Subject: A walking robot for coding lessons

We are a consumer brand selling coding kits to schools and families. We need a small two-legged robot without arms that children of eight and up program themselves. You would design it, and a contract maker would build 10,000 a year.

On a level desk it should walk, turn and dance, standing on one foot when the program asks. It should play tones and measure the distance to things ahead, from 5 cm to 2 m. We want a friendly face, glossy white all over, and no wires in sight.

Programs arrive over Wi-Fi or a cable. The cables in our classroom carts end in micro USB B plugs, with rounded grips up to 10.6 x 8.5 mm, and they must charge the robot too. A charge should last 1.5 hours of lesson use and take no more than 4 hours. Children must not reach the batteries without a tool. Rooms are between 5 and 35 °C.

Each robot stands in a storage tray with compartments 90 mm deep, 120 mm wide and 140 mm high. It should weigh less than 300 g, so that a small hand can lift it.

It will be handled roughly. Under EN 71-1 we want it to survive a 110 N press on the head and a 90 N pull on a leg. Children will also push a finger into its face, so allow 20 N there, and 20 N fore and aft at a foot that gets stubbed.

---

**What the tray and the children ask**

The compartment limits the height to 140 mm, and two of the choices below run into that. The loads are 110 N down through both legs, 90 N pulling on one leg, 20 N into the face and 20 N at a sole. In use, the hardest task is standing on one foot.

**Four axes, and no knee**

Walking needs the weight moved over one sole and the other leg swung forward. A roll axis at each ankle and an upright yaw axis at each hip do both. A knee would add two servos. Even lying flat, a servo's case and the walls round it add 12.2 + 2 × 1.5 = 15.2 mm to each leg. The robot is 127 mm high without it and would reach 142 mm.

The hips stand 48 mm apart and the ankle axes 21.5 mm above the desk. The robot is symmetric, so its weight acts 24 mm inside the standing ankle: 0.25 kg × 9.81 × 24 mm = 0.059 N m. A 9 g servo stalls at 0.15 N m, so this is 39% of stall. A hip mainly overcomes friction under a sole: at a coefficient of 0.4, that is 0.4 × 2.45 N × 20 mm = 0.02 N m. One bought servo therefore serves all four axes.

In a step one foot rolls 60° and pushes with its outer edge, while the standing ankle leans 22°. With the centre of mass an estimated 45 mm above the ankle, the weight then falls 24 cos 22° − 45 sin 22° = 5 mm inside the axis. The sole reaches 12.8 mm that way, so the robot stands.

**Energy that fits between the hips**

The average draw is taken as 3 W. One 14500 lithium-ion cell holds 3.7 V × 0.8 Ah = 3 Wh and lasts an hour, which is too short. Four AA cells, stacked two by two, are 14 mm taller than a flat pair and bring the robot to 141 mm. Two 14500 cells in series hold 5.9 Wh, or 2 hours before losses.

The pack measures 54 × 29 × 15 mm and lies low between the hips. It sets their spacing: its room, the deck's skirt and the turning top of the leg's journal fill the 24 mm from centre to hip axis, with about 0.5 mm to spare.

**Hips that spare the servo**

The simplest hip hangs the leg on the servo shaft. But 20 N at the sole, 60 mm below, is 1.2 N m. On a 4.8 mm acetal shaft with a 2 mm screw hole that gives about 114 MPa, and acetal yields near 65.

So the leg gets its own bearing. A hollow journal, 14 mm outside and 10.8 inside, runs greased in a collar 7.6 mm long. The same push bends it with 20 N × 50 mm / 174 mm³ = 6 MPa, where ABS yields near 40. The leg's neck takes the press against the collar, at under 1 MPa. A bayonet lug takes the pull: 90 N over 9 × 1 mm is 10 MPa. The post under it is pulled off-centre and sees 90 N / 23 mm² + 90 N × 2.3 mm / 16 mm³ = 17 MPa. The lug passes the collar only with the leg turned half round, which the servo's ±90° never reaches.

The servo turns the leg by a short arm in a pocket. There is 0.7 mm under the arm against 0.2 mm of end float in the bearing, so thrust stays off the gears.

**Ankles held at both ends**

With a single lug in front, half the head press would bend the servo shaft: 55 N × 13.6 mm / 10.5 mm³ = 71 MPa. A second lug at the rear runs on a 5 mm stub on the leg. With the press central, each end then carries 27.5 N, and the shaft sees about 10 MPa.

The leg's lower edges swing at 17.0 mm radius about the ankle. A trough of 17.5 mm in the foot clears them.

**A face that splits at eye level**

The distance sensor is a bought ultrasonic module, and its two 16 mm cans make the eyes. In a one-piece face moulded upright, the proud eye rims would be undercuts, and the slide for them would mark the gloss. A level seam through both eye centres leaves half a rim on each part, and both halves draw freely. The sensor then lies in the lower halves and the head closes over it.

The housing is a body, a head and a U-shaped cover for both sides and the back. With the cover off, every plug on the main board is in reach.

Behind the sensor, two stops in the head back its upper edge and two uprights on the deck its lower edge. If one upright took all 20 N, it would see 20 N × 7.5 mm / 19 mm³ = 8 MPa at its weakest section, just above mid-height.

**Moulded parts for a glossy toy**

At 10,000 a year, with gloss on every visible face, all housing, leg and foot parts are injection moulded in ABS from polished tools, without paint. The walls of body and head are 2.2 mm, leg walls 1.5 mm and most ribs 1.2 mm or less at the tip. Moulding asks for draft, cored bosses and small radii at rib roots behind gloss. The hidden servo deck is moulded in black ABS. It carries the hip servos, roofs the pack and props the rear of the head on two columns.

**Electronics and leads**

One FR4 board hangs in the head, parts downward, with its Wi-Fi antenna far from the cells. A converter supplies 5 V at up to 3 A. The charger gives about 0.3 A from USB. Switch and USB socket face the rear.

Each ankle lead climbs its hip axis through the journal, where it only twists. Its plug is 8.8 mm across the corners and passes the 10.8 mm bore. All plugs are keyed.

**Building and opening it**

1. Screw each ankle servo to its leg floor, thread the lead through the leg and close the leg.
2. Push each leg up through its collar facing backward, and turn it half round.
3. Screw down the deck, then lower in the hip servos.
4. Slide each foot up over arm and stub, and drive its two screws.
5. Lay in the sensor, fit the head with its board, and plug in.
6. Slide in the pack and plug it in, slide on the cover, and drive two screws.

Repairs start with those two screws. They cut into plain plastic, so the housing is not for daily opening.

**Check against the brief**

- **Tray:** met, at 80 × 108 × 127 mm in 90 × 120 × 140 mm.
- **Mass:** met, at 250 g against 300 g.
- **Walking, turning, dancing, one foot:** torque suffices; the gait is to be tested, as is the grip of hard ABS soles on smooth desks.
- **Distance:** the module is rated from 2 cm to 4 m; to be tested in the housing.
- **Tones:** a 12 mm buzzer, with openings in the underside; loudness to be tested.
- **Wi-Fi and cable:** both provided; radio range to be tested. The window of 12 × 9.2 mm passes the largest grip, 10.6 × 8.5 mm. Who supplies the software for children of eight and up is still to be settled with the buyer.
- **1.5 hours:** 2 hours before losses, on an estimated draw; to be tested.
- **Charging in 4 hours:** 0.8 Ah / 0.3 A = 2.7 hours, or about 3 with the slower end of the charge; to be tested.
- **5 to 35 °C:** to be tested. A thermistor stops the charger in cold and heat.
- **Batteries behind a tool:** met, by the cover's screws. The sound openings under the pack are 7.5 mm wide, too narrow for the 8.6 mm test finger for this age.
- **Gloss white, no wires in sight:** met, apart from the sensor's cans, a few screw heads and the bought parts that show in openings, such as the switch and the USB socket. Whether these may stay, and whether the face is friendly, is for the buyer to say. Thick rib feet behind the chin may sink, so the first shots need a look.
- **110 N press:** low stresses at hip and ankle by calculation; the housing and the servo's bush are to be tested.
- **90 N pull:** the hip holds by calculation. At the ankle only the two foot screws carry it; their bending is to be worked out, then tested.
- **20 N in the face:** low stress by calculation; to be tested.
- **20 N at a foot:** the hip's journal holds by calculation; its collar is still to be calculated. A push at the sole's outer edge also twists the leg with 20 N × 30 mm = 0.6 N m, more than the servo can hold; hip drive and ankle are to be tested. So this is not met yet: before release, the hip drive needs a clutch that slips below the servo's 0.15 N m and catches again at one angle only, and the deck needs a stop that keeps a slipping leg from turning half round and out of its collar. Room for the clutch is still to be found, within the 140 − 127 = 13 mm of height left in the tray. The stop has to bear up to the full 0.6 N m, close to where the ankle lead leaves the journal. The model still lacks both the clutch and the stop.
- **10,000 a year:** met by moulding: 40 robots on each of 250 working days take at most 80 shots from a tool, at about a minute each.

Three more points stay open. With both hips turned 90° the soles would overlap by 6.5 mm, so the firmware, still to be written, must limit them. On flat soles it may allow 45° the same way, which leaves 48 cos 45° − 2 × 12.8 = 8 mm between the soles, or 25° against each other, which leaves 2 × (24 − 27.25 sin 25° − 12.8 cos 25°) = 1.8 mm; in a step it may allow 30° the same way. Until the hips have their clutch, twisting a leg by hand beyond 0.15 N m drives the servo's plastic gears backward. With all four servos stalled on a nearly empty pack, and 3.3 V × 0.3 A = 1 W for the Wi-Fi controller, (10 + 1) W / (6 V × 0.9) = 2.04 A exceeds the pack's 1.8 A. Before release, pack and fuse must be changed for ones that bear this, with sensor and buzzer added.

design.py (build123d, millimetres) builds the pieces and their assembly, and ends with product, the parts list, where each made piece names the folder of its shop programs. Its other words: bodies: what moves as one, the first standing still; joins: how the copies of a body hold; joints: a tree, each at 0 in the pose drawn; holds_by: the pair that keeps a setting, or hand, or load; stops: copies that meet at the end of a range; cables: drawn only; order: each copy with the way it comes from, and how far; show: about six seconds of the product at work; yearly: how many are made in a year; spec: the ratings, loads, sizes and flows of such a product; drives: what moves each axis; balances: it walks, flies, swims or balances. Part 1 of 2:

FILE: design.py
"""A four-servo biped for teaching coding. It faces -x, its left side is -y, and the hip axes stand at x = 0."""
from functools import cache
from math import asin, cos, radians, sin, sqrt, tan

from build123d import *


# ---- Axes
HIP_Y, ANKLE_Z = 24, 21.5
HIP_RANGE, ANKLE_RANGE = 90, 90  # the servos' whole travel; a gait uses 30 at the hips and 60 at the ankles
SIDES = (-1, 1)  # left, right
UP, DOWN = (Align.CENTER, Align.CENTER, Align.MIN), (Align.CENTER, Align.CENTER, Align.MAX)

# ---- Mouldings and their 2 mm tapping screws
WALL, RIB, DRAFT, PLAY, FIT = 2.2, 1.2, 0.6, 0.15, 0.25  # play between mouldings, and round bought parts
PILOT, CLEAR, HEAD_ROOM, BOSS, LEAD_IN = 1.6, 2.3, 4.2, 4.2, 0.3
SHORT_SCREW, LONG_SCREW, HIP_SCREW, ARM_SCREW = 6, 8, 6, 8
SUNK_HEAD = 3.8  # countersunk, 90 degrees
WALL_ROOT, RIB_ROOT = 0.8, 0.4  # inside corners: between walls, and at the roots of ribs, where more would sink the gloss
SHUT = 3  # the lean of an opening's edge where the mould's halves shut on each other
GATE_W, GATE_T, GATE_ROOM = 2, 1.2, 0.5  # the gates on the rear edges of floor and top, and the cover's reliefs for their stubs

# ---- 9 g micro servo (SG90 size), from the bottom of its case along the shaft
SERVO_L, SERVO_W, SERVO_END, SERVO_DECK, SERVO_TOWER, SERVO_TIP = 23.2, 12.2, 6, 22, 26, 29
TAB_Z, TAB_T, TAB_L, TAB_PITCH = 15.6, 2.2, 32, 28
TOWER_D, IDLER_D, IDLER_X, SPLINE_D, SPLINE_TEETH, BUSH_L = 11.8, 5.6, 6.2, 4.8, 15, 5
SERVO_MID = SERVO_L / 2 - SERVO_END
TAB_HOLES = (SERVO_MID - TAB_PITCH / 2, SERVO_MID + TAB_PITCH / 2)
LEAD_Z, LEAD_D = 3, 1.2
ARM_HUB, ARM_HIGH, ARM_WEB, ARM_T, ARM_SET = 7, 4.3, 1.7, 1.5, 0.2
ANKLE_ARM_L, ANKLE_ARM_ROOT, ANKLE_ARM_TIP, HIP_ARM_L, HIP_ARM_W = 16, 6, 4, 6, 5.4

# ---- Housing: side view on the centre plane, swept round an upright axis
EYE_Z, EYE_Y, SEAM = 97, 13, 0.2
FACE_X, FACE_BOW, FACE_LEAN = -34.7, 120, 2
TOP_Z, FLOOR_Z, SLOPE = 114.8, 48.3, 4.3  # heights at x = 0; top and floor open toward the back
BROW_R, CHIN_R = 18.5, 12
# ---- Cover: plan at the height of the seam
CORNER_X, CORNER_Y, CORNER_R, BACK_R = 11.2, 9.6, 27, 45
SIDE_ANGLE, INNER_ANGLE, TAPER = 3.5, 4.5, 2.3
COVER_WALL, COVER_EDGE = 2.3, 0.7
COVER_PROUD = (0.4, -0.2, 0.2, 20.5)  # at face, top and floor, and its radius at the brow
FIELD_DEPTH, FIELD_ANGLE, FIELD_X, FIELD_R, FIELD_TOP, FIELD_LOW = 0.8, 6.2, -6.5, 13, 107.3, 56.4
# ---- Eyes, nubs, collars, sound openings
RIM_X, RIM_R, RIM_LIP, RIM_FLARE, RIM_BLEND = -37.8, 12.3, 0.7, 2, 2.5
DISH_X, DISH_R, DISH_FOOT, DISH_ROUND, EYE_BORE, EYE_ROOM = -34, 11, 10, 2, 16.3, 10.5
NUB_X, NUB_Y, NUB_TOP, NUB_TIP, NUB_ROOT, NUB_BLEND = 4.7, 14, 126.9, 3.4, 5.4, 2.5
COLLAR_D, COLLAR_Z, COLLAR_EDGE = 19.4, 45.9, 0.4
VENT_X, VENT_Y, VENT_L, VENT_W, VENT_R = 26, 11, 7.5, 13, 2
# ---- Inside the housing
CHEEK_Y, CHEEK_T, CHEEK_X = 31.3, 1.6, -12
SIDE_SCREW_X, SIDE_SCREW_Z, SIDE_BOSS_Y = -23.9, 92.5, 25.8
BACK_SCREW_Z, BACK_PAD, BACK_PAD_D, BACK_SINK, BACK_BLOCK, BACK_SLIT = (50.7, 112.9), 3.2, 5, 1.7, 8.5, 0.9
RAIL_Z, RAIL_Y, RAIL_T, RAIL_HOOK, RAIL_STOP = 92.6, 28.2, 1.3, 3.8, -17.5
FIN_T, FIN_RAMP, TOP_FIN_X, TOP_FIN_Y, TOP_FIN_Z, STOP_FIN_Z = 1.3, 1.6, 31, 10, 109, 64
BEAM_X, RIB_PAIR = (0, 20.5), 3.2  # ribs across the floor, and the two from a hip to its column
SENSOR_RIB_Y, SENSOR_PLAY, SENSOR_LAP, BACKSTOP_L = 22, 0.4, 3.5, 4

# ---- Hip: the leg's hollow journal runs, greased, in the collar, and the collar rests on the leg's neck; the servo only turns it
JOURNAL_D, JOURNAL_BORE, JOURNAL_PLAY, BEARING_D, BEARING_TOP, END_FLOAT = 14, 10.8, 0.2, 18, 53.5, 0.2
KEY_R, KEY_W, KEY_H = 8.2, 9, 3  # a bayonet lug, which passes the collar only with the leg turned right round
POST_X, POST_TOP, POST_LEAN = 2.4, 62.4, 8
JAW_PLAY, JAW_ROOT, JAW_LEAD, BRIDGE_R, BRIDGE_T = 0.04, 0.5, 0.4, 7.3, 1  # the pocket for the hip arm, and the bridge that closes it
ARM_SEAT, ARM_FLOAT = 60, 0.7
HIP_SERVO_Z = ARM_SEAT + ARM_WEB + SERVO_TIP

# ---- Leg
LEG_LOW, LEG_TOP, LEG_WALL, LEG_RIB = 9.5, 45.2, 1.5, 0.9
LEG_MOUTH, LEG_CROWN, LEG_CORNER, LEG_SHOULDER = (32.2, 24), (29.6, 16), 5, 3.8
NECK_D, NECK_TOP, NECK_TAPER, NECK_FOOT, NECK_BLEND = 17.8, COLLAR_Z, 3.5, 15, 0.6
PAD_X, PAD_R, PAD_TOP, PAD_LEAN, PAD_RAMP = 16.3, 6, 35.7, 0.8, 6
STUB_D, STUB_X, STUB_SHOULDER = 5, 19, 9
ANKLE_SERVO_X, SERVO_GRIP, SHAFT_WAY = 12.4, 6.25, 7.6
LEG_FLOOR_Z, LEG_FLOOR_T, FLOOR_SCREW_X, FLOOR_SCREW_Y, FLOOR_SCREW_Z = 9.6, 1.25, 15.8, 6.7, 13.1
GUIDE_X, GUIDE_Y, FLOOR_BEAM_T = 8, 3.5, 2
ANKLE_TAB_X, ANKLE_ARM_X = ANKLE_SERVO_X - TAB_Z, ANKLE_SERVO_X - SERVO_TIP - ARM_WEB
LEG_FLOOR_TOP = ANKLE_Z - SERVO_END - FIT

# ---- Foot, with y outward from the ankle axis
SOLE_L, SOLE_IN, SOLE_OUT, SOLE_T, SOLE_EDGE = 54.5, 12.8, 30, 3.3, 0.6
SOLE_R_IN, SOLE_R_OUT = 3, 8
CROWN_Z, CROWN_BRIM, CROWN_SLOPE, SADDLE_Z = 4.2, 2, 14, 6.3
LUG_R, LUG_FLANK, LUG_IN, LUG_OUT, LUG_LEAN, LUG_EDGE = 9.2, 11, 16.6, 21.2, 2.5, 0.7
TOE_R, SADDLE_R = 4, 3
RING_D, RING_DEPTH, DIMPLE_D, DIMPLE_DEPTH, DIMPLE_AT = 6.8, 0.3, 5, 0.6, (18, 20.5)
BAND_W, BAND_DEPTH = 3.8, 0.2
ARM_SCREW_X, TROUGH_R = -19.6, 17.5
POCKET_L, POCKET_PITCH, POCKET_DEPTH, TOE_POCKET, BRIM_POCKET = 9.8, 11.2, 2, (21.9, 25), (17.5, 23.5)
POCKET_ROWS = ((-10.6, -6.4, 3.4), (-5, 5, POCKET_DEPTH), (6.4, 11, 3.4), (12.4, 25, POCKET_DEPTH))  # from, to, depth
LUG_CORE_X, LUG_CORE_T, LUG_CORE_Y, LUG_CORE_TOP = 19.2, 2.6, 5, 20

# ---- Ultrasonic module HC-SR04
CAN_X, CAN_D, CAN_L, CAN_BORE, MESH_DEPTH = -35.2, 16, 12, 13, 2.4
SENSOR_W, SENSOR_H, SENSOR_T, SENSOR_HOLES, SENSOR_PINS_Z = 45, 20, 1.6, (40, 16), 89
SENSOR_X = CAN_X + CAN_L

# ---- Pack of two lithium-ion cells of the size 14500, and the foam pad on its front end
PACK_L, PACK_W, PACK_H, PACK_X, PACK_Z = 54, 29, 15, 4, 53.5
FOAM_SIZE, FOAM_SQUEEZE = (4, 20, 8), 1.2
CELL_Y, PACK_FRONT, PACK_REAR = (PACK_W - PACK_H) / 2, PACK_X - PACK_L / 2, PACK_X + PACK_L / 2

# ---- Servo deck
DECK_Z, DECK_T, DECK_REAR, DECK_FOOT = HIP_SERVO_Z - TAB_Z - TAB_T, 1.6, 26, 56.5
DECK_FRONT = PACK_FRONT - FOAM_SIZE[0] + FOAM_SQUEEZE - RIB
SKIRT_Y, SKIRT_LOW, DECK_ARM_Y = PACK_W / 2 + FIT + PLAY, 59, 28
EAR_AT, EAR_SIZE = (-13.5, 18.8), 5.4
COLUMN_AT, COLUMN_D, COLUMN_OPEN = (23, 23), 7.6, 1.5
NOTCH_X, NOTCH_Y, NOTCH_Z = (-16.2, -7), 12.8, 63  # the ankle lead's plug passes here
UPRIGHT_Y, UPRIGHT_FOOT = 8.8, -6
COMBS, COMB_H = ((-1, 12), (8.4, 13.6)), 5  # x of each comb, and y of its slots
DECK_SCREWS = [(x, s * y) for x, y in (EAR_AT, COLUMN_AT) for s in SIDES]

# ---- Main board: it hangs in the head with its parts downward; places are x, y of the robot
BOARD_Z, BOARD_T, BOARD_HOLE = 105.6, 1.6, 2.2
BOARD_HALF = ((-17, 30), (22, 30), (33, 20), (36, 14))
BOARD_SCREWS = [(x, s * y) for x, y in ((-13, 23.2), COLUMN_AT) for s in SIDES]
PARTS_Z, BOARD_REAR = BOARD_Z - BOARD_T, BOARD_HALF[-1][0]
PIN, PIN_GRIP, PIN_OFFSET, SOCKET_WALL = 0.64, 0.6, 0.55, 0.7
XH, PH = (2.5, 5.75, 7, 9.8), (2, 4.5, 6, 8)  # JST sockets: pitch, depth, height, and height with the plug
HEADER_X, HIP_HEADER_Y, ANKLE_HEADER_Y = 13, 21.5, 12
SENSOR_SOCKET_AT, BATTERY_SOCKET_AT, BUZZER_AT = (2.8, 2.5), (21.6, 10), (-10, 1.9)
USB_Y, USB_SIZE, USB_WINDOW = -8, (5.3, 7.5, 2.6), (12, 9.2)  # micro USB B; its plug's grip is 10.6 x 8.5 at most
SWITCH_Y, SWITCH_SIZE, SWITCH_TRAVEL, LEVER, SWITCH_WINDOW = 6, (6.6, 12.7, 6.4), 2.4, 3.6, (8, 5.5)
SWITCH_X, SWITCH_PITCH, SWITCH_HOLE = BOARD_REAR - SWITCH_SIZE[0] / 2 - 0.5, 4.7, 1.5
SWITCH_PIN, SWITCH_PIN_OUT = (0.8, 1), 2  # the pins leave opposite the lever and bend to the board so far behind the case
SWITCH_PINS_X = SWITCH_X - SWITCH_SIZE[0] / 2 - SWITCH_PIN_OUT


# ================================================================ forms that several pieces share

def slope(angle):
    return tan(radians(angle))


def round_corners(sketch, corners):
    """Rounds those corners of the sketch being built that lie at the given points: {point: radius}."""
    for point, radius in corners.items():
        fillet(sketch.vertices().sort_by_distance(point)[0], radius)


def lying_on(edges, *solids):
    """Those edges that lie on the skin of each of these solids."""
    skins = [Compound(solid.shells()) for solid in solids]
    return [e for e in edges if all(skin.distance_to(e @ t) < 0.01 for skin in skins for t in (0.2, 0.8))]


def block(xs, ys, tip, root, draft=DRAFT):
    """An upright rib or pocket that spans xs and ys at its tip and grows by the draft toward its root."""
    grow = 2 * abs(tip - root) * slope(draft)
    with BuildPart() as solid:
        with BuildSketch(Plane((sum(xs) / 2, sum(ys) / 2, root), (1, 0, 0), (0, 0, tip - root))):
            Rectangle(abs(xs[1] - xs[0]) + grow, abs(ys[1] - ys[0]) + grow)
        extrude(amount=abs(tip - root), taper=draft)
    return solid.part


def peg(x, y, d, tip, root, draft=DRAFT):
    """An upright boss or core pin, d across at its tip."""
    with BuildPart(Plane((x, y, root), (1, 0, 0), (0, 0, tip - root))) as solid:
        Cone(d / 2 + abs(tip - root) * slope(draft), d / 2, abs(tip - root), align=UP)
    return solid.part


def rod(start, way, d, length):
    """A cylinder from start along way."""
    with BuildPart(Plane(start, z_dir=way)) as solid:
        Cylinder(d / 2, length, align=UP)
    return solid.part


def pilot(mouth, way, depth, d=PILOT):
    """A cored hole from its mouth along way, d across at half its depth, with draft and a lead-in."""
    r = lambda z: d / 2 + (depth / 2 - z) * slope(DRAFT)
    plane = Plane(mouth, z_dir=way)
    with BuildPart() as solid:
        with BuildSketch(Plane(mouth, plane.x_dir, -plane.y_dir)):
            Polygon((0, -LEAD_IN), (r(LEAD_IN) + 2 * LEAD_IN, -LEAD_IN), (r(LEAD_IN), LEAD_IN), (r(depth), depth), (0, depth), align=None)
        revolve(axis=Axis(mouth, way))
    return solid.part


def fin(y, outline, tip, thick=FIN_T):
    """A rib that stands along x, with that outline in x and z: so thick at x = tip, and thicker by the draft behind it."""
    xs, zs = [x for x, z in outline], [z for x, z in outline]
    half = lambda x: thick / 2 + (x - tip) * slope(DRAFT)
    with BuildPart() as solid:
        with BuildSketch(Plane.XZ.offset(-y)):
            Polygon(*outline, align=None)
        extrude(amount=WALL, both=True)
        with BuildSketch(Plane.XY.offset(min(zs) - 1)):
            Polygon(*[(x, y + side * half(x)) for x, side in ((tip - 1, -1), (max(xs) + 1, -1), (max(xs) + 1, 1), (tip - 1, 1))], align=None)
        extrude(amount=max(zs) - min(zs) + 2, mode=Mode.INTERSECT)
    return solid.part


def about(middle, size):
    return middle - size / 2, middle + size / 2


@cache
def swept(face=0.0, top=0.0, floor=0.0, brow_r=BROW_R):
    """The housing's side view, grown at face, top and floor, and swept round the axis of the face's bow."""
    def corner(height, rise):
        x = (FACE_X - face + (EYE_Z - height) * slope(FACE_LEAN)) / (1 + rise * slope(FACE_LEAN))
        return x, height + rise * x

    brow, chin, far = corner(TOP_Z + top, slope(SLOPE)), corner(FLOOR_Z - floor, -slope(SLOPE)), 70
    axis = Axis((FACE_X + FACE_BOW, 0, 0), (0, 0, 1))
    with BuildPart() as solid:
        with BuildSketch(Plane.XZ) as view:
            Polygon(brow, chin, (far, FLOOR_Z - floor - far * slope(SLOPE)), (far, TOP_Z + top + far * slope(SLOPE)), align=None)
            round_corners(view, {brow: brow_r, chin: CHIN_R + face})
        revolve(axis=axis, revolution_arc=170)
    return solid.part.rotate(axis, -85)


def room(inset):
    """What lies more than inset under top, face and floor."""
    return swept(-inset, -inset, -inset, BROW_R - inset)


def floor_inside(x):
    return FLOOR_Z + WALL - x * slope(SLOPE)


def top_inside(x):
    return TOP_Z - WALL + x * slope(SLOPE)


def back_x(z):
    """Where the cover's back crosses the centre plane at that height."""
    return CORNER_X - sqrt((BACK_R - CORNER_R) ** 2 - CORNER_Y ** 2) + BACK_R + (z - EYE_Z) * slope(TAPER)


@cache
def plan(inset=0.0, angle=SIDE_ANGLE):
    """The cover's plan, set in by inset: straight sides, round corners and a bowed back, tapering toward the floor."""
    top, low, front = 145, 20, -65
    r, turn = CORNER_R + (top - EYE_Z) * slope(TAPER) - inset, asin(CORNER_Y / (BACK_R - CORNER_R))
    start = (CORNER_X + r * sin(radians(angle)), CORNER_Y + r * cos(radians(angle)))
    end = (CORNER_X + r * cos(turn), CORNER_Y + r * sin(turn))
    tip = (front, start[1] + (start[0] - front) * slope(angle))
    flip = lambda p: (p[0], -p[1])
    with BuildPart() as solid:
        with BuildSketch(Plane((0, 0, top), (1, 0, 0), (0, 0, -1))):
            with BuildLine():
                Polyline(start, tip, flip(tip), flip(start))
                RadiusArc(flip(start), flip(end), -r)
                ThreePointArc(flip(end), (back_x(top) - inset, 0), end)
                RadiusArc(end, start, -r)
            make_face()
        extrude(amount=top - low, taper=TAPER)
    return solid.part


@cache
def face_shell():
    """Top, face and floor as one wall with both eye rims; body and head are cut from it at the seam."""
    depth, axis, section = 18, Axis((0, EYE_Y, EYE_Z), (1, 0, 0)), Plane((0, EYE_Y, EYE_Z), (1, 0, 0), (0, 1, 0))
    with BuildPart() as shell:
        add(swept())
        with BuildSketch(section):
            Polygon((RIM_X, 0), (RIM_X + depth, 0), (RIM_X + depth, RIM_R + depth * slope(RIM_FLARE)), (RIM_X, RIM_R), align=None)
        revolve(axis=axis)
        fillet(shell.edges().filter_by(GeomType.BSPLINE), RIM_BLEND)
        fillet(shell.edges().sort_by(Axis.X)[0], RIM_LIP)
        with BuildSketch(section) as dish:
            foot, hollow = (DISH_X, DISH_FOOT), (DISH_X + WALL, EYE_ROOM)
            Polygon((RIM_X - 1, 0), (RIM_X + depth, 0), (RIM_X + depth, EYE_ROOM), hollow, (hollow[0], EYE_BORE / 2), (DISH_X, EYE_BORE / 2),
                    foot, (RIM_X, DISH_R), (RIM_X - 1, DISH_R), align=None)
            round_corners(dish, {foot: DISH_ROUND, hollow: DISH_ROUND / 2})
        revolve(axis=axis, mode=Mode.SUBTRACT)
        fillet(shell.edges().filter_by(GeomType.CIRCLE).group_by(Axis.X)[0].sort_by(SortBy.RADIUS)[0], RIM_LIP * 0.8)
        add(room(WALL), mode=Mode.SUBTRACT)
        add(plan(COVER_WALL + PLAY, INNER_ANGLE), mode=Mode.INTERSECT)
        split(bisect_by=Plane.XZ, keep=Keep.BOTTOM)
        mirror(about=Plane.XZ)
    return shell.part


@cache
def rooting():
    """How far ribs and bosses run into the shell's wall."""
    with BuildPart() as solid:
        add(room(WALL * 0.6))
        add([rod((DISH_X + WALL / 2, s * EYE_Y, EYE_Z), (1, 0, 0), 2 * EYE_ROOM + 1, 10) for s in SIDES])
    return solid.part


def field_outline(grow=0.0):
    """The sunk field of the cover seen from the side; it runs on round the back."""
    far, x = 60, FIELD_X - grow
    upper, lower = (x, FIELD_TOP + grow + x * slope(SLOPE)), (x, FIELD_LOW - grow - x * slope(SLOPE))
    with BuildPart() as field:
        with BuildSketch(Plane.XZ) as view:
            Polygon(upper, lower, (far, FIELD_LOW - grow - far * slope(SLOPE)), (far, FIELD_TOP + grow + far * slope(SLOPE)), align=None)
            round_corners(view, {upper: FIELD_R + grow, lower: FIELD_R + grow})
        extrude(amount=far, both=True)
    return field.part


# ================================================================ housing

def back_pilot(z):
    """The pilot of a cover screw. A slit from it to the wall cores the boss's root."""
    mouth, depth, up = back_x(z) - BACK_PAD, BACK_BLOCK - 1.3, z > EYE_Z
    inside = top_inside if up else floor_inside
    end, start, short = mouth - depth, mouth + LEAD_IN, -0.1 if up else 0.1
    with BuildPart() as core:
        add(pilot((mouth, 0, z), (-1, 0, 0), depth))
        add(fin(0, [(end + 0.2, z), (start, z), (start, inside(start) + short), (end + 0.2, inside(end) + short)], end, BACK_SLIT))
    return core.part


def side_pilot(s):
    return pilot((SIDE_SCREW_X, s * (CHEEK_Y - 0.05), SIDE_SCREW_Z), (0, -s, 0), CHEEK_Y - SIDE_BOSS_Y + 0.2)


def side_hole(s):
    return rod((SIDE_SCREW_X, s * (CHEEK_Y - 1), SIDE_SCREW_Z), (0, s, 0), CLEAR, CHEEK_T + 2)


def rail_slot(s, reach):
    """The slot in a cheek's rear edge that guides the cover's rail; its mouth is flared."""
    half, flare = RAIL_T / 2 + 2 * PLAY, CHEEK_X - 2
    upper = [(RAIL_STOP, half), (flare, half), (CHEEK_X + 1, half + 2)]
    with BuildPart() as slot:
        with BuildSketch(Plane.XZ.offset(-s * (CHEEK_Y - 1))):
            Polygon(*[(x, RAIL_Z - z) for x, z in upper], *[(x, RAIL_Z + z) for x, z in reversed(upper)], align=None)
        extrude(amount=-s * reach)
    return slot.part


def hip_bore(s):
    """The journal's bearing, with the way for its bayonet lug toward the front."""
    y, high = s * HIP_Y, BEARING_TOP - COLLAR_Z + 1
    with BuildPart() as bore:
        add(peg(0, y, 2 * (KEY_R + PLAY), BEARING_TOP + 1, COLLAR_Z - LEAD_IN))
        add(block((-COLLAR_D, 0), about(y, KEY_W + 2 * FIT), BEARING_TOP + 1, COLLAR_Z - 1), mode=Mode.INTERSECT)
        add(pilot((0, y, COLLAR_Z), (0, 0, 1), high, JOURNAL_D + JOURNAL_PLAY - slope(DRAFT)))
    return bore.part


def make_body():
    """Floor, face and lower eye rims, with the hips' bearings, the keels that the pack lies on and the bosses for the deck."""
    seam, under = EYE_Z - SEAM / 2, FLOOR_Z - 4
    back, sensor_low = back_x(BACK_SCREW_Z[0]) - BACK_PAD, EYE_Z - SENSOR_H / 2 - SENSOR_PLAY
    with BuildPart() as ribs:  # the cheeks and the sensor's ribs
        for s in SIDES:
            add(block((FACE_X, CHEEK_X), (s * CHEEK_Y, s * (CHEEK_Y + CHEEK_T)), seam, under))
            add(block((FACE_X, SENSOR_X + 0.7), about(s * SENSOR_RIB_Y, RIB), seam, under))
            add(block((SENSOR_X - 0.05, 0), about(s * SENSOR_RIB_Y, 4), sensor_low, EYE_Z), mode=Mode.SUBTRACT)
        add(rooting(), mode=Mode.INTERSECT)
    with BuildPart() as inner:
        for s in SIDES:
            add(peg(0, s * HIP_Y, BEARING_D, BEARING_TOP, under))
            add(peg(0, s * HIP_Y, COLLAR_D, BEARING_TOP, under) & block((-COLLAR_D, 0), about(s * HIP_Y, KEY_W + 3 * RIB), BEARING_TOP + 1, under))
            add(block((FACE_X, -BEARING_D / 3), about(s * SENSOR_RIB_Y, RIB), PACK_Z - PLAY, under))  # these carry a press on the head to the hips
            add([block((BEARING_D / 3, COLUMN_AT[0]), about(s * COLUMN_AT[1] + k * RIB_PAIR / 2, RIB), PACK_Z - PLAY, under) for k in SIDES])
            add(block((FACE_X, BEAM_X[1]), about(s * CELL_Y, RIB), PACK_Z, under))
        add([block(about(x, RIB), about(0, 2 * COLUMN_AT[1] - RIB_PAIR), PACK_Z - 2 * PLAY, under) for x in BEAM_X])
        add([peg(x, y, BOSS, DECK_FOOT, under) for x, y in DECK_SCREWS])
        add(block((BEAM_X[1], back - BACK_BLOCK + 1), about(0, RIB), BACK_SCREW_Z[0] + 1, under))
        add(block((back - BACK_BLOCK, back), about(0, BOSS), BACK_SCREW_Z[0] + BOSS / 2, under))
        add(rooting(), mode=Mode.INTERSECT)
    with BuildPart() as collars:
        add([peg(0, s * HIP_Y, COLLAR_D, COLLAR_Z, FLOOR_Z + WALL * 0.7, 1) for s in SIDES])
        fillet(collars.edges().group_by(Axis.Z)[0], COLLAR_EDGE)
        add(plan(COVER_WALL + PLAY, INNER_ANGLE), mode=Mode.INTERSECT)
    with BuildPart() as body:
        add([face_shell(), ribs.part])
        split(bisect_by=Plane.XY.offset(seam), keep=Keep.BOTTOM)
        fillet(lying_on(body.edges(), ribs.part, room(WALL)), RIB_ROOT)
        add(inner.part)
        add(collars.part)
        for s in SIDES:
            with BuildSketch(Plane.XY.offset(under)):
                with Locations((VENT_X, s * VENT_Y)):
                    RectangleRounded(VENT_L, VENT_W, VENT_R)
            extrude(amount=3 * WALL, mode=Mode.SUBTRACT)
            add([hip_bore(s), side_hole(s), rail_slot(s, 2 * CHEEK_T)], mode=Mode.SUBTRACT)
        add([pilot((x, y, DECK_FOOT), (0, 0, -1), DECK_FOOT - floor_inside(x) + 0.3) for x, y in DECK_SCREWS], mode=Mode.SUBTRACT)
        add(back_pilot(BACK_SCREW_Z[0]), mode=Mode.SUBTRACT)
    return body.part


def boss_relief(s, reach):
    """The room over one of the head's side bosses: it leaves only a thin tab between the boss and the brow."""
    front, low, high, inside = SIDE_SCREW_X - BOSS, SIDE_SCREW_Z + BOSS / 2, TOP_Z + 5, CHEEK_Y - RIB - PLAY
    with BuildPart() as relief:
        for x in (front, front + reach):
            grow = (x - front) * slope(DRAFT)
            with BuildSketch(Plane.YZ.offset(x)):
                ys = (s * (SIDE_BOSS_Y - 2 * PLAY), s * (inside + grow))
                Polygon((ys[0], low - grow), (ys[1], low - grow), (ys[1], high), (ys[0], high), align=None)
        loft(ruled=True)
    return relief.part


def make_head():
    """Brow, top, upper eye rims and nubs, with the board's bosses and the tabs that are screwed to the body."""
    seam, over, tab_low = EYE_Z + SEAM / 2, TOP_Z + 5, SIDE_SCREW_Z - BOSS / 2
    back, sensor_top, sensor_back = back_x(BACK_SCREW_Z[1]) - BACK_PAD, EYE_Z + SENSOR_H / 2, SENSOR_X + SENSOR_T + FIT
    tab_face, lap = CHEEK_Y - (EYE_Z - tab_low) * slope(DRAFT), sensor_top - SENSOR_LAP - 1
    with BuildPart() as inner:
        for s in SIDES:
            add(block(about(SIDE_SCREW_X, BOSS), (s * SIDE_BOSS_Y, s * tab_face), tab_low, over))
            add(boss_relief(s, 3 * BOSS), mode=Mode.SUBTRACT)
            for k in SIDES:  # these stand on the cheek
                add(block(about(SIDE_SCREW_X + k * (BOSS - RIB) / 2, RIB - 0.2), (s * (CHEEK_Y - 0.5), s * (CHEEK_Y + CHEEK_T)), seam - SEAM, over))
            add(block((FACE_X, SENSOR_X + 0.5), about(s * SENSOR_RIB_Y, RIB), seam, over))
            add(block((SENSOR_X, SENSOR_X + SENSOR_T + BACKSTOP_L), about(s * SENSOR_RIB_Y, RIB + 0.1), lap, over))  # holds the sensor's upper edge
            add(block((SENSOR_X, sensor_back), about(s * SENSOR_RIB_Y, 3), sensor_top + SENSOR_PLAY, tab_low), mode=Mode.SUBTRACT)
            add(block((SENSOR_X + 1.4, sensor_back - 0.1), about(s * SENSOR_RIB_Y, 1.6), lap + 1.2, lap - 0.2, 35), mode=Mode.SUBTRACT)
        add([peg(x, y, BOSS, BOARD_Z, over) for x, y in BOARD_SCREWS])
        add(block((back - BACK_BLOCK, back - 0.02), about(0, BOSS), BACK_SCREW_Z[1] - BOSS / 2, over))
        add(rooting(), mode=Mode.INTERSECT)
    with BuildPart() as head:
        add(face_shell())
        split(bisect_by=Plane.XY.offset(seam), keep=Keep.TOP)
        with Locations(*[(NUB_X, s * NUB_Y, TOP_Z - 1) for s in SIDES]):
            Cone(NUB_ROOT / 2, NUB_TIP / 2, NUB_TOP - TOP_Z + 1, align=UP)
        fillet([e for e in head.edges(Select.NEW) if e.bounding_box().min.Z > TOP_Z - 0.5], NUB_BLEND)
        fillet(head.edges().group_by(Axis.Z)[-1], NUB_TIP * 0.4)
        add([peg(NUB_X, s * NUB_Y, NUB_TIP / 2, NUB_TOP - 6, TOP_Z - 3, 4) for s in SIDES], mode=Mode.SUBTRACT)  # cored
        add(inner.part)
        add([pilot((x, y, BOARD_Z), (0, 0, 1), SHORT_SCREW - BOARD_T + 1 + max(x, 0) / 8) for x, y in BOARD_SCREWS], mode=Mode.SUBTRACT)
        add([side_pilot(s) for s in SIDES] + [back_pilot(BACK_SCREW_Z[1])], mode=Mode.SUBTRACT)
    return head.part


def cover_windows():
    """Openings for the USB plug and the switch's lever."""
    with BuildPart() as windows:
        with BuildSketch(Plane.YZ.offset(BOARD_REAR - 3)):
            with Locations((USB_Y, PARTS_Z - USB_SIZE[2] / 2)):
                RectangleRounded(*USB_WINDOW, 2)
            with Locations((SWITCH_Y, PARTS_Z - SWITCH_SIZE[2] / 2)):
                RectangleRounded(*SWITCH_WINDOW, 1)
        extrude(amount=10)
    return windows.part


def rear_gate(screw_z):
    """Where floor or top is gated: in the inner half of its rear edge, straight below or above the cover's screw at that height."""
    x = back_x(screw_z) - COVER_WALL
    z = top_inside(x) + GATE_T / 2 if screw_z > EYE_Z else floor_inside(x) - GATE_T / 2
    return back_x(z) - COVER_WALL - PLAY, 0, z


def gate_relief(screw_z):
    """Room in the cover's inner face for that gate's stub."""
    with BuildPart() as relief:
        with BuildSketch(Plane(rear_gate(screw_z), (0, 1, 0), (1, 0, 0))):
            RectangleRounded(GATE_W + 4 * GATE_ROOM, GATE_T + 2 * FIT, GATE_ROOM)
        extrude(amount=PLAY + GATE_ROOM)
    return relief.part


def make_cover():
    """Both sides and the back in one U. It slides on from behind: its rails run into the cheeks' slots and hook behind the cheeks,
    and its fins ride in between floor and top before the switch's lever reaches its window."""
    tip, root, face, far = RAIL_STOP - RAIL_HOOK, RAIL_STOP + 2 * PLAY, CHEEK_Y - 2 * PLAY, back_x(TOP_Z)
    with BuildPart() as rails:
        for x in (tip, far):
            grow = (x - tip) * slope(DRAFT)
            with BuildSketch(Plane.YZ.offset(x)):
                with Locations((RAIL_Y - grow, RAIL_Z)):
                    Rectangle(14, RAIL_T + 2 * grow, align=(Align.MIN, Align.CENTER))
        loft(ruled=True)
        with BuildSketch(Plane.XY.offset(RAIL_Z)):  # the notch for the cheek, and the hook's lead-in
            Polygon((tip - 1, face - 2), (tip + 1.4, face), (root, face), (root, 2 * face), (tip - 1, 2 * face), align=None)
        extrude(amount=2 * RAIL_T, both=True, mode=Mode.SUBTRACT)
        # The lower fins are the pack's rear stop; the upper ones are ledges for the top
        low, high = lambda x: floor_inside(x) + PLAY, lambda x: top_inside(x) - PLAY
        add(fin(CELL_Y, [(PACK_REAR, low(PACK_REAR) + FIN_RAMP), (PACK_REAR + FIN_RAMP, low(PACK_REAR + FIN_RAMP)), (far, low(far)),
                         (far, STOP_FIN_Z + 1), (PACK_REAR, STOP_FIN_Z)], PACK_REAR))
        add(fin(TOP_FIN_Y, [(TOP_FIN_X, TOP_FIN_Z + 1), (far, TOP_FIN_Z), (far, high(far)),
                            (TOP_FIN_X + FIN_RAMP, high(TOP_FIN_X + FIN_RAMP)), (TOP_FIN_X, high(TOP_FIN_X) - FIN_RAMP)], TOP_FIN_X))
        add(plan(COVER_WALL - 0.8, INNER_ANGLE), mode=Mode.INTERSECT)
        mirror(about=Plane.XZ)
    with BuildPart() as cover:
        add(swept(*COVER_PROUD))
        add(plan(), mode=Mode.INTERSECT)
        outside = plan().shell()
        fillet([e for e in cover.edges() if e.geom_type != GeomType.LINE and outside.distance_to(e @ 0.5) < 0.01], COVER_EDGE)
        add(plan(COVER_WALL, INNER_ANGLE), mode=Mode.SUBTRACT)
        add(field_outline() - plan(FIELD_DEPTH, FIELD_ANGLE), mode=Mode.SUBTRACT)
        add(rails.part)
        roots = lying_on(cover.edges(), rails.part, plan(COVER_WALL, INNER_ANGLE))
        fillet([e for e in roots if e.length > 2 * FIN_T], RIB_ROOT)
        add([gate_relief(z) for z in BACK_SCREW_Z], mode=Mode.SUBTRACT)
        add(cover_windows(), mode=Mode.SUBTRACT)
        for z in BACK_SCREW_Z:
            add(rod((back_x(z) - BACK_PAD, 0, z), (1, 0, 0), BACK_PAD_D, BACK_PAD - BACK_SINK - 0.2))
            add(rod((back_x(z) - BACK_SINK, 0, z), (1, 0, 0), HEAD_ROOM, 2 * BACK_SINK), mode=Mode.SUBTRACT)
            add(rod((back_x(z), 0, z), (-1, 0, 0), CLEAR, 2 * BACK_PAD), mode=Mode.SUBTRACT)
    return cover.part


# ================================================================ leg

def leg_outline(z, inset):
    """The leg's section at that height."""
    with BuildSketch(Plane.XY.offset(z)) as outline:
        RectangleRounded(*[a + (b - a) * (z - LEG_LOW) / (LEG_TOP - LEG_LOW) - 2 * inset for a, b in zip(LEG_MOUTH, LEG_CROWN)], LEG_CORNER - inset)
    return outline.sketch


@cache
def leg_form(inset=0.0):
    """The leg's outside, or with inset the room in it: a tapered block with round shoulders, and the neck's cone through it."""
    top = LEG_TOP - inset if inset else NECK_TOP
    with BuildPart() as form:
        loft([leg_outline(z - inset, inset).face() for z in (LEG_LOW, LEG_TOP)], ruled=True)
        fillet(form.edges().group_by(Axis.Z)[-1], LEG_SHOULDER - inset)
        add(peg(0, 0, NECK_D - 2 * inset + 2 * (NECK_TOP - top) * slope(NECK_TAPER), top, NECK_FOOT, NECK_TAPER))
        if not inset:
            fillet([e for e in form.faces().filter_by(GeomType.CONE).edges() if e.center().Z < top - 0.1 and e.geom_type != GeomType.LINE], NECK_BLEND)
    return form.part


def shaft_way(reach):
    """The slot in the leg's front wall that the ankle servo's shaft and arm hub pass up through."""
    with BuildPart() as way:
        with BuildSketch(Plane.YZ.offset(ANKLE_SERVO_X - SERVO_TOWER + 0.5)):
            with Locations((0, ANKLE_Z)):
                Circle(SHAFT_WAY / 2)
                Trapezoid(SHAFT_WAY + 2 * ANKLE_Z * slope(SHUT), ANKLE_Z, 90 - SHUT, align=(Align.CENTER, Align.MAX))
        extrude(amount=-reach)
    return way.part


def stub_pilot():
    return pilot((STUB_X, 0, ANKLE_Z), (-1, 0, 0), SHORT_SCREW)


def tab_pilot():
    return pilot((ANKLE_TAB_X, 0, ANKLE_Z + TAB_HOLES[0]), (1, 0, 0), LONG_SCREW - 0.5)


def floor_sink(end):
    """The countersunk hole for a screw of the leg floor, in the front (-1) or the rear wall (1); the two stand on a diagonal."""
    at, way, r = (end * FLOOR_SCREW_X, -end * FLOOR_SCREW_Y, FLOOR_SCREW_Z), (-end, 0, 0), SUNK_HEAD / 2 + 0.1
    plane = Plane(at, z_dir=way)
    with BuildPart() as hole:
        with BuildSketch(Plane(at, plane.x_dir, -plane.y_dir)):
            Polygon((0, -1), (r, -1), (r, -0.1), (CLEAR / 2, (SUNK_HEAD - CLEAR) / 2), (CLEAR / 2, WALL), (0, WALL), align=None)
        revolve(axis=Axis(at, way))
    return hole.part


def floor_pilot(end):
    return pilot((end * (FLOOR_SCREW_X - LEG_WALL), -end * FLOOR_SCREW_Y, FLOOR_SCREW_Z), (-end, 0, 0), LONG_SCREW - LEG_WALL + 0.6)


def journal_cone(d, top):
    """A drafted cone on the hip's axis, d across at the middle of the bearing."""
    return peg(0, 0, d - 2 * (top - (COLLAR_Z + BEARING_TOP) / 2) * slope(DRAFT), top, LEG_TOP - LEG_WALL - 0.5)


def post_bore(top, more=0.0):
    """The journal's bore above the bearing, where it lies open to the front and narrows faster."""
    d = JOURNAL_BORE + more - (BEARING_TOP - COLLAR_Z) * slope(DRAFT)
    return peg(0, 0, d - 2 * (top - BEARING_TOP) * slope(POST_LEAN), top, BEARING_TOP, POST_LEAN)


def arm_pocket():
    """The pocket for the hip arm's blade, with round roots and a lead-in."""
    low = ARM_SEAT + ARM_SET - ARM_FLOAT
    with BuildPart() as pocket:
        with BuildSketch(Plane.XY.offset(low)):
            Circle(BRIDGE_R - BRIDGE_T)
            Rectangle(2 * BRIDGE_R, HIP_ARM_W + JAW_PLAY, mode=Mode.INTERSECT)
        extrude(amount=POST_TOP - JAW_LEAD - low)
        fillet(pocket.edges().filter_by(Axis.Z) + pocket.edges().group_by(Axis.Z)[0], JAW_ROOT)
        extrude(pocket.faces().sort_by(Axis.Z)[-1], amount=2 * JAW_LEAD, taper=-45)
    return pocket.part


def journal():
    """The hollow journal. Above the bearing only a post at the back goes on, with the bayonet lug and the jaws for the hip arm,
    which a bridge ties together behind the arm's tip. The ankle lead comes up the axis and leaves toward the front, which the post never reaches."""
    wide, key_low = 2 * COLLAR_D, BEARING_TOP + END_FLOAT
    with BuildPart() as key:
        add(peg(0, 0, 2 * KEY_R - 0.1, key_low + KEY_H, key_low))
        chamfer(key.edges().sort_by(Axis.Z)[-1], 2 * LEAD_IN)
        add(peg(0, 0, 2 * BRIDGE_R, POST_TOP, key_low + KEY_H))
        add(block((0, wide), about(0, KEY_W), POST_TOP + 1, key_low - 1), mode=Mode.INTERSECT)
    with BuildPart() as tube:
        add(journal_cone(JOURNAL_D, POST_TOP))
        chamfer(tube.edges().sort_by(Axis.Z)[-1], LEAD_IN)
        split(bisect_by=Plane.XY.offset(NECK_TOP - 0.5))
        add(key.part)
        add(block((-wide, POST_X), about(0, wide), BEARING_TOP, POST_TOP + 1), mode=Mode.SUBTRACT)
        chamfer([e for e in tube.edges().filter_by(GeomType.CIRCLE) if abs(e.center().Z - BEARING_TOP) < 0.01], LEAD_IN)
        add([journal_cone(JOURNAL_BORE, BEARING_TOP), post_bore(POST_TOP), arm_pocket()], mode=Mode.SUBTRACT)
    return tube.part


def make_leg():
    """A cup, open below, that holds the ankle servo on end between thin ribs. Its journal runs in the hip's collar."""
    servo_top, ledge = ANKLE_Z + SERVO_L - SERVO_END + FIT, LEG_FLOOR_Z + LEG_FLOOR_T
    wide, long, knee = LEG_MOUTH[1], LEG_MOUTH[0], PAD_TOP - PAD_R
    with BuildPart() as inner:
        add(block((ANKLE_TAB_X - TAB_T - FIT - LEG_RIB, ANKLE_TAB_X - TAB_T - FIT), about(0, wide), servo_top, LEG_TOP))
        add(block(about(GUIDE_X, LEG_RIB), about(0, wide), servo_top, LEG_TOP))
        for s in SIDES:
            add([block(about(x, LEG_RIB), (s * (SERVO_GRIP + 0.2), s * wide), LEG_FLOOR_TOP, LEG_TOP, 0.5) for x in (-GUIDE_X, GUIDE_X)])
            add(block((ANKLE_SERVO_X + 2 * FIT, long), about(s * GUIDE_Y, LEG_RIB), ledge, LEG_TOP, 0.5))
        add(leg_form(LEG_WALL / 2), mode=Mode.INTERSECT)
    with BuildPart() as arch:  # behind the front lug; above it, it fades into the wall
        with BuildSketch(Plane.YZ.offset(-PAD_X + 2.5)):
            with Locations((0, knee)):
                Circle(PAD_R)
                Trapezoid(2 * PAD_R + 2 * (knee - LEG_LOW) * slope(1), knee - LEG_LOW, 89, align=(Align.CENTER, Align.MAX))
        extrude(amount=-2.5)
        for lean in (PAD_LEAN, PAD_RAMP):
            split(bisect_by=Plane((-PAD_X + 0.05 + (knee - LEG_LOW) * slope(PAD_LEAN), 0, knee), (0, 1, 0), (cos(radians(lean)), 0, -sin(radians(lean)))))
    with BuildPart() as leg:
        add(leg_form())
        add(arch.part)
        add(rod((PAD_X, 0, ANKLE_Z), (-1, 0, 0), STUB_SHOULDER, LEG_WALL))  # idle pivot
        with BuildPart(Plane((PAD_X, 0, ANKLE_Z), z_dir=(1, 0, 0))) as stub:
            Cylinder(STUB_D / 2, STUB_X - PAD_X, align=UP)
            chamfer(stub.edges().sort_by(Axis.X)[-1], LEAD_IN)
        add(leg_form(LEG_WALL), mode=Mode.SUBTRACT)
        add(peg(0, 0, JOURNAL_BORE, LEG_TOP - LEG_WALL + 1, LEG_TOP - LEG_WALL - 0.1, 35), mode=Mode.SUBTRACT)  # a funnel for the plug
        add(inner.part)
        add(journal_cone(JOURNAL_BORE, BEARING_TOP), mode=Mode.SUBTRACT)
        add(journal())
        add(shaft_way(5), mode=Mode.SUBTRACT)
        add([stub_pilot(), floor_sink(-1), floor_sink(1)], mode=Mode.SUBTRACT)
    return leg.part


def make_leg_floor():
    """Closes the leg's mouth and carries the ankle servo's lower tab. It is screwed through the leg's front and rear walls, behind the lugs."""
    top, tab_face, long = LEG_FLOOR_Z + LEG_FLOOR_T, ANKLE_TAB_X + 0.02, LEG_MOUTH[0]
    boss_end = FLOOR_SCREW_X - LONG_SCREW - 1.6
    with BuildPart() as floor:
        for s in SIDES:
            add(block((s * boss_end, s * long), about(-s * FLOOR_SCREW_Y, BOSS), LEG_FLOOR_TOP, top - 0.5))
            add(block((-GUIDE_X - RIB, tab_face + FLOOR_BEAM_T), (s * (SERVO_GRIP + FIT), s * (SERVO_GRIP + FIT + FLOOR_BEAM_T)), LEG_FLOOR_TOP, top - 0.5))
        add(block((tab_face, tab_face + FLOOR_BEAM_T), about(0, 2 * SERVO_GRIP + FLOOR_BEAM_T), LEG_FLOOR_TOP, top - 0.5))  # carries a pull on the foot to the screws
        add(block((tab_face, boss_end + 1), about(-FLOOR_SCREW_Y - FLOOR_BEAM_T / 2 + 0.2, FLOOR_BEAM_T - 0.2), LEG_FLOOR_TOP, top - 0.5))
        add(leg_form(LEG_WALL + PLAY + 0.02), mode=Mode.INTERSECT)
        loft([leg_outline(z, LEG_WALL + PLAY).face() for z in (LEG_FLOOR_Z, top)], ruled=True)
        add(block((tab_face, ANKLE_TAB_X + LONG_SCREW - TAB_T + 1), about(0, BOSS), LEG_FLOOR_TOP, top - 0.5))
        add([tab_pilot(), floor_pilot(-1), floor_pilot(1)], mode=Mode.SUBTRACT)
    return floor.part


# ================================================================ foot

def lug_outer(z):
    return LUG_OUT + (ANKLE_Z - z) * slope(LUG_LEAN)


def lug_inner(z):
    return LUG_IN + (z - SADDLE_Z) * slope(DRAFT)


def lug_flank(z):
    return LUG_R / cos(radians(LUG_FLANK)) + (ANKLE_Z - z) * slope(LUG_FLANK)


def sole_outline(inset, z):
    with BuildSketch(Plane.XY.offset(z)) as outline:
        with Locations((0, inset - SOLE_IN)):
            Rectangle(SOLE_L - 2 * inset, SOLE_IN + SOLE_OUT - 2 * inset, align=(Align.CENTER, Align.MIN))
        fillet(outline.vertices().group_by(Axis.Y)[-1], SOLE_R_OUT)
        fillet(outline.vertices().group_by(Axis.Y)[0], SOLE_R_IN + inset)
    return outline.sketch


def lug_slot(side, reach, outline):
    """A slot in a lug's inner face, open above, whose floor lies reach from the foot's middle at the ankle axis."""
    with BuildPart() as slot:
        with BuildSketch(Plane((side * reach, 0, ANKLE_Z), (0, 1, 0), (cos(radians(DRAFT)), 0, -side * sin(radians(DRAFT))))):
            add(outline)
        extrude(amount=-side * (reach - LUG_IN + SADDLE_R + 1))
    return slot.part


def funnel(width):
    """The upper part of a lug's slot: it widens to a lead-in at the lug's top."""
    with BuildSketch() as outline:
        Circle(width / 2)
        Polygon((-width / 2, 0), (width / 2, 0), (width / 2 + 0.1, 6), (width / 2 + 0.8, LUG_R + 1), (-width / 2 - 0.8, LUG_R + 1), (-width / 2 - 0.1, 6), align=None)
    return outline.sketch


def ankle_arm_outline(play):
    with BuildSketch() as outline:
        end = ANKLE_ARM_L - ANKLE_ARM_TIP / 2
        Polygon((0, ANKLE_ARM_ROOT / 2 + play), (0, -ANKLE_ARM_ROOT / 2 - play), (end, -ANKLE_ARM_TIP / 2 - play), (end, ANKLE_ARM_TIP / 2 + play), align=None)
        with Locations((end, 0)):
            Circle(ANKLE_ARM_TIP / 2 + play)
    return outline.sketch

@cache
def make_right_foot():
    """A crowned sole with a fork of two lugs. The front lug takes the servo arm, the rear one the leg's stub."""
    high, touch = ANKLE_Z + LUG_R + 2, (LUG_R * cos(radians(LUG_FLANK)), ANKLE_Z + LUG_R * sin(radians(LUG_FLANK)))
    with BuildSketch() as arm_slot:
        add(funnel(ARM_HUB + FIT))
        add(ankle_arm_outline(FIT / 2), rotation=-90)
    with BuildPart() as trough:  # clears the leg's corners as the ankle rolls
        add(rod((-SOLE_L / 2, 0, ANKLE_Z), (1, 0, 0), 2 * TROUGH_R, SOLE_L))
        add(block(about(0, 2 * lug_inner(0)), about(0, 3 * TROUGH_R), 0, ANKLE_Z), mode=Mode.INTERSECT)
    with BuildPart() as sole:
        extrude(sole_outline(0, 0), amount=SOLE_T, taper=1)
        fillet(sole.edges().group_by(Axis.Z)[0] + sole.edges().group_by(Axis.Z)[-1], SOLE_EDGE)
        extrude(sole_outline(CROWN_BRIM, SOLE_T), amount=CROWN_Z - SOLE_T, taper=90 - CROWN_SLOPE)
    with BuildPart() as foot:
        with BuildSketch(Plane.YZ):
            with BuildLine():
                Polyline((-touch[0], touch[1]), (-lug_flank(1), 1), (lug_flank(1), 1), touch)
                ThreePointArc(touch, (0, ANKLE_Z + LUG_R), (-touch[0], touch[1]))
            make_face()
        extrude(amount=SOLE_L, both=True)
        with BuildSketch(Plane.XZ) as side:
            half = [(lug_outer(0), 0), (lug_outer(high), high), (lug_inner(high), high), (LUG_IN, SADDLE_Z)]
            Polygon(*half, *[(-x, z) for x, z in reversed(half)], align=None)
            round_corners(side, {(s * LUG_IN, SADDLE_Z): SADDLE_R for s in SIDES})
        extrude(amount=SOLE_L, both=True, mode=Mode.INTERSECT)
        across = lambda e: abs((e % 0.5).Y) > 0.999 and e.geom_type == GeomType.LINE or abs((e % 0.5).X) > 0.99 and e.center().Z > ANKLE_Z
        fillet([e for e in foot.edges() if e.center().Z > 2 and not across(e)], LUG_EDGE)
        with Locations((0, 0, SOLE_T - 0.1)):
            Box(2 * SOLE_L, 2 * SOLE_L, SOLE_T, align=DOWN)
        fillet(foot.edges(Select.NEW).filter_by_position(Axis.Z, SOLE_T - 0.2, SOLE_T), TOE_R)
        extrude(sole_outline(0.1, SOLE_T - 1), amount=high, taper=1, mode=Mode.INTERSECT)
        add(sole.part)
        add(trough.part, mode=Mode.SUBTRACT)
        add(lug_slot(-1, -ANKLE_ARM_X, arm_slot.sketch), mode=Mode.SUBTRACT)
        add(lug_slot(1, STUB_X + 0.3, funnel(STUB_D + 2 * PLAY)), mode=Mode.SUBTRACT)
        for s in SIDES:
            with Locations(Plane((s * LUG_OUT, 0, ANKLE_Z), z_dir=(-s * cos(radians(LUG_LEAN)), 0, -sin(radians(LUG_LEAN))))):
                with Locations((0, 0, -RING_DEPTH)):
                    Cone(RING_D / 2 + RING_DEPTH, RING_D / 2 - RING_DEPTH, 2 * RING_DEPTH, align=UP, mode=Mode.SUBTRACT)
            with BuildSketch(Plane.XZ):  # a shallow band runs from the ring to the lug's top
                Polygon(*[(s * (lug_outer(z) + out), z) for z, out in ((ANKLE_Z, -BAND_DEPTH), (ANKLE_Z, 1), (high, 1), (high, -BAND_DEPTH))], align=None)
            extrude(amount=BAND_W / 2, both=True, mode=Mode.SUBTRACT)
        add(rod((ARM_SCREW_X, 0, ANKLE_Z), (-1, 0, 0), HEAD_ROOM + 0.1, WALL), mode=Mode.SUBTRACT)
        add(rod((ARM_SCREW_X, 0, ANKLE_Z), (1, 0, 0), CLEAR, WALL), mode=Mode.SUBTRACT)
        add(rod((STUB_X, 0, ANKLE_Z), (1, 0, 0), HEAD_ROOM - 0.1, 2 * WALL), mode=Mode.SUBTRACT)  # the pivot screw's head runs in it
        with Locations((*DIMPLE_AT, CROWN_Z - DIMPLE_DEPTH)):
            Cone(DIMPLE_D / 2 - 2 * DIMPLE_DEPTH, DIMPLE_D / 2 + 2 * DIMPLE_DEPTH, 2 * DIMPLE_DEPTH, align=UP, mode=Mode.SUBTRACT)
        # Sole and lugs are cored from below
        for *ys, depth in POCKET_ROWS:
            add([block(about(k * POCKET_PITCH, POCKET_L), ys, depth, -1, 2) for k in (-1, 0, 1)], mode=Mode.SUBTRACT)
        for s in SIDES:
            add(block([s * x for x in TOE_POCKET], (POCKET_ROWS[0][0], POCKET_ROWS[2][1]), POCKET_DEPTH - 0.4, -1, 2), mode=Mode.SUBTRACT)
            add(block([s * x for x in BRIM_POCKET], POCKET_ROWS[3][:2], POCKET_DEPTH - 0.2, -1, 2), mode=Mode.SUBTRACT)
        for x in (-LUG_CORE_X, LUG_CORE_X):
            for s in SIDES:
                for z in (-1, LUG_CORE_TOP):
                    with BuildSketch(Plane.XY.offset(z)):
                        near, far = LUG_CORE_Y + z * slope(DRAFT), lug_flank(z) - WALL
                        with Locations((x, s * (near + far) / 2)):
                            Rectangle(LUG_CORE_T - 2 * z * slope(1), far - near)
                loft(ruled=True, mode=Mode.SUBTRACT)
        add(block(about(LUG_CORE_X, LUG_CORE_T - 0.6), about(0, 2 * LUG_CORE_Y - 3.2), ANKLE_Z - STUB_D, -1, 1), mode=Mode.SUBTRACT)
        add(block(about(-LUG_CORE_X, LUG_CORE_T), about(0, 2 * LUG_CORE_Y - 2.8), SOLE_T, -1, 1), mode=Mode.SUBTRACT)
    return foot.part


def make_left_foot():
    with BuildPart() as foot:
        mirror(make_right_foot(), about=Plane.XZ)
    return foot.part


# ================================================================ servo deck

def deck_well(x, y):
    """The bore of a rear column: the deck's screw goes down it, and at its top it takes the head of the board's screw."""
    return peg(x, y, HEAD_ROOM + 0.2, DECK_FOOT + DECK_T, PARTS_Z + 1)


def deck_notch(s, inner, more=0.0):
    """The way for an ankle lead through skirt and plate, from y = inner outward."""
    return block((NOTCH_X[0] - more, NOTCH_X[1] + more), (s * inner, s * (SKIRT_Y + 2 * RIB)), NOTCH_Z - more, DECK_Z + 1, SHUT)


def make_deck():
    """Carries both hip servos and roofs the pack, which slides in under it from behind. Its uprights back the sensor's lower edge,
    its columns carry the rear of board and head, and its combs hold the ankle leads."""
    under, edge, window = DECK_Z - DECK_T, SKIRT_Y + RIB, (SERVO_END - SERVO_L - 0.2, SERVO_END + 0.2)
    root, arm_front, arm_rear = under + 0.5, -TAB_HOLES[1] - BOSS / 2 - 0.2, -TAB_HOLES[0] + BOSS / 2 + 0.2
    boss_low, back, lap = DECK_Z - LONG_SCREW + TAB_T - 0.6, SENSOR_X + SENSOR_T + FIT, EYE_Z - SENSOR_H / 2 + SENSOR_LAP + 1
    roots = lambda part, z: part.edges(Select.NEW).filter_by_position(Axis.Z, z - 0.01, z + 0.01)
    with BuildPart() as upright:
        with BuildSketch(Plane.XZ.offset(-UPRIGHT_Y)):
            Polygon((back - 0.2, root), (UPRIGHT_FOOT, root), (back + BACKSTOP_L, lap), (back + 0.8, lap), (back, lap - 1), align=None)
        extrude(amount=WALL, both=True)
        add(block((DECK_FRONT, 0), about(UPRIGHT_Y, RIB), lap + 1, under), mode=Mode.INTERSECT)
    with BuildPart() as column:
        add(peg(*COLUMN_AT, COLUMN_D, PARTS_Z, root))
        add(peg(*COLUMN_AT, COLUMN_D + 2 * (PARTS_Z - 2 * DECK_Z + DECK_FOOT) * slope(DRAFT), DECK_FOOT, root))
    with BuildPart() as walls:
        add(block((DECK_FRONT, DECK_REAR - 0.5), (-1, edge), DECK_FOOT, root))
        add(block((DECK_FRONT + RIB, 2 * DECK_REAR), (-SKIRT_Y, SKIRT_Y), DECK_FOOT, root, -DRAFT), mode=Mode.SUBTRACT)
        fillet(walls.edges().sort_by_distance((DECK_FRONT + RIB, SKIRT_Y, NOTCH_Z))[0], 1.5 * WALL_ROOT)
        add(block((DECK_FRONT + RIB + 2 * WALL_ROOT, 2 * DECK_REAR), (0, HIP_Y), SKIRT_LOW, DECK_FOOT - 1), mode=Mode.SUBTRACT)
    with BuildPart() as deck:
        with Locations((0, 0, under)):
            Box(3 * DECK_REAR, 3 * DECK_ARM_Y, DECK_T, align=UP)
        add([walls.part, upright.part, column.part])
        fillet(roots(deck, under) + roots(deck, DECK_Z), WALL_ROOT)
        add([block(about(x, RIB), (-1, edge), DECK_Z + COMB_H, root) for x, y in COMBS])
        fillet(roots(deck, DECK_Z), RIB_ROOT)
        add(block((DECK_FRONT + 0.5, DECK_REAR - 2), about(CELL_Y, RIB), PACK_Z + PACK_H + FIT, root))
        fillet(roots(deck, under), RIB_ROOT)
        with BuildSketch(Plane.XY.offset(DECK_FOOT - 1)):  # the plate's outline
            outer = edge + 0.2
            Polygon((DECK_FRONT - 0.2, 0), (DECK_REAR, 0), (DECK_REAR, COLUMN_AT[1]), (COLUMN_AT[0], COLUMN_AT[1] + 2), (arm_rear, DECK_ARM_Y), (window[1], DECK_ARM_Y),
                    (window[1], outer), (window[0], outer), (window[0], DECK_ARM_Y), (arm_front, DECK_ARM_Y), (arm_front, outer), (DECK_FRONT - 0.2, outer), align=None)
            with Locations(COLUMN_AT):
                Circle(COLUMN_D / 2 + WALL_ROOT + 0.4)
        extrude(amount=BOARD_Z - DECK_FOOT, mode=Mode.INTERSECT)
        add(block(about(COLUMN_AT[0], 2 * COLUMN_D), (COLUMN_AT[1] + COLUMN_OPEN, COLUMN_AT[1] + COLUMN_D), DECK_Z + 1, PARTS_Z + 1), mode=Mode.SUBTRACT)
        for x in TAB_HOLES:
            add([peg(-x, HIP_Y, BOSS, boss_low, root), block(about(-x, RIB), (edge - 0.5, HIP_Y), boss_low + 0.5, root)])
        add(deck_notch(1, NOTCH_Y), mode=Mode.SUBTRACT)
        with BuildPart() as ear:  # the front ear hangs under the notch
            add(block(NOTCH_X, (SKIRT_Y + 0.1, edge + 0.15), NOTCH_Z - 0.2, DECK_FOOT))
            add(block(about(EAR_AT[0], EAR_SIZE), (edge, EAR_AT[1] + EAR_SIZE / 2), DECK_FOOT + DECK_T, DECK_FOOT))
            fillet(ear.edges().sort_by_distance((EAR_AT[0], edge + 0.2, DECK_FOOT + DECK_T))[0], RIB_ROOT)
        add([block(about(x, 2 * RIB), about(y, LEAD_D), DECK_Z + 0.6, DECK_Z + COMB_H + 1, 1) for x, y in COMBS], mode=Mode.SUBTRACT)
        add(deck_well(*COLUMN_AT), mode=Mode.SUBTRACT)
        add([rod((*at, DECK_FOOT), (0, 0, 1), CLEAR, DECK_T) for at in (EAR_AT, COLUMN_AT)], mode=Mode.SUBTRACT)
        add([pilot((-x, HIP_Y, DECK_Z), (0, 0, -1), DECK_Z - boss_low + 0.1) for x in TAB_HOLES], mode=Mode.SUBTRACT)
        split(bisect_by=Plane.XZ, keep=Keep.BOTTOM)
        mirror(about=Plane.XZ)
    return deck.part


# ================================================================ main board

def make_board():
    with BuildPart() as board:
        with BuildSketch():
            Polygon(*[(x, -y) for x, y in BOARD_HALF], *reversed(BOARD_HALF), align=None)
            with Locations(*BOARD_SCREWS):
                Circle(BOARD_HOLE / 2, mode=Mode.SUBTRACT)
            with Locations((SWITCH_PINS_X, -SWITCH_Y)), GridLocations(1, SWITCH_PITCH, 1, 3):  # the board hangs upside down
                Circle(SWITCH_HOLE / 2, mode=Mode.SUBTRACT)
        extrude(amount=BOARD_T)
    return board.part


# ================================================================ bought parts

def spline_outline(play):
    with BuildSketch() as outline:
        Polygon(*[Vector(SPLINE_D / 2 - 0.3 * (k % 2) + play, 0).rotate(Axis.Z, 180 * k / SPLINE_TEETH) for k in range(2 * SPLINE_TEETH)], align=None)
    return outline.sketch
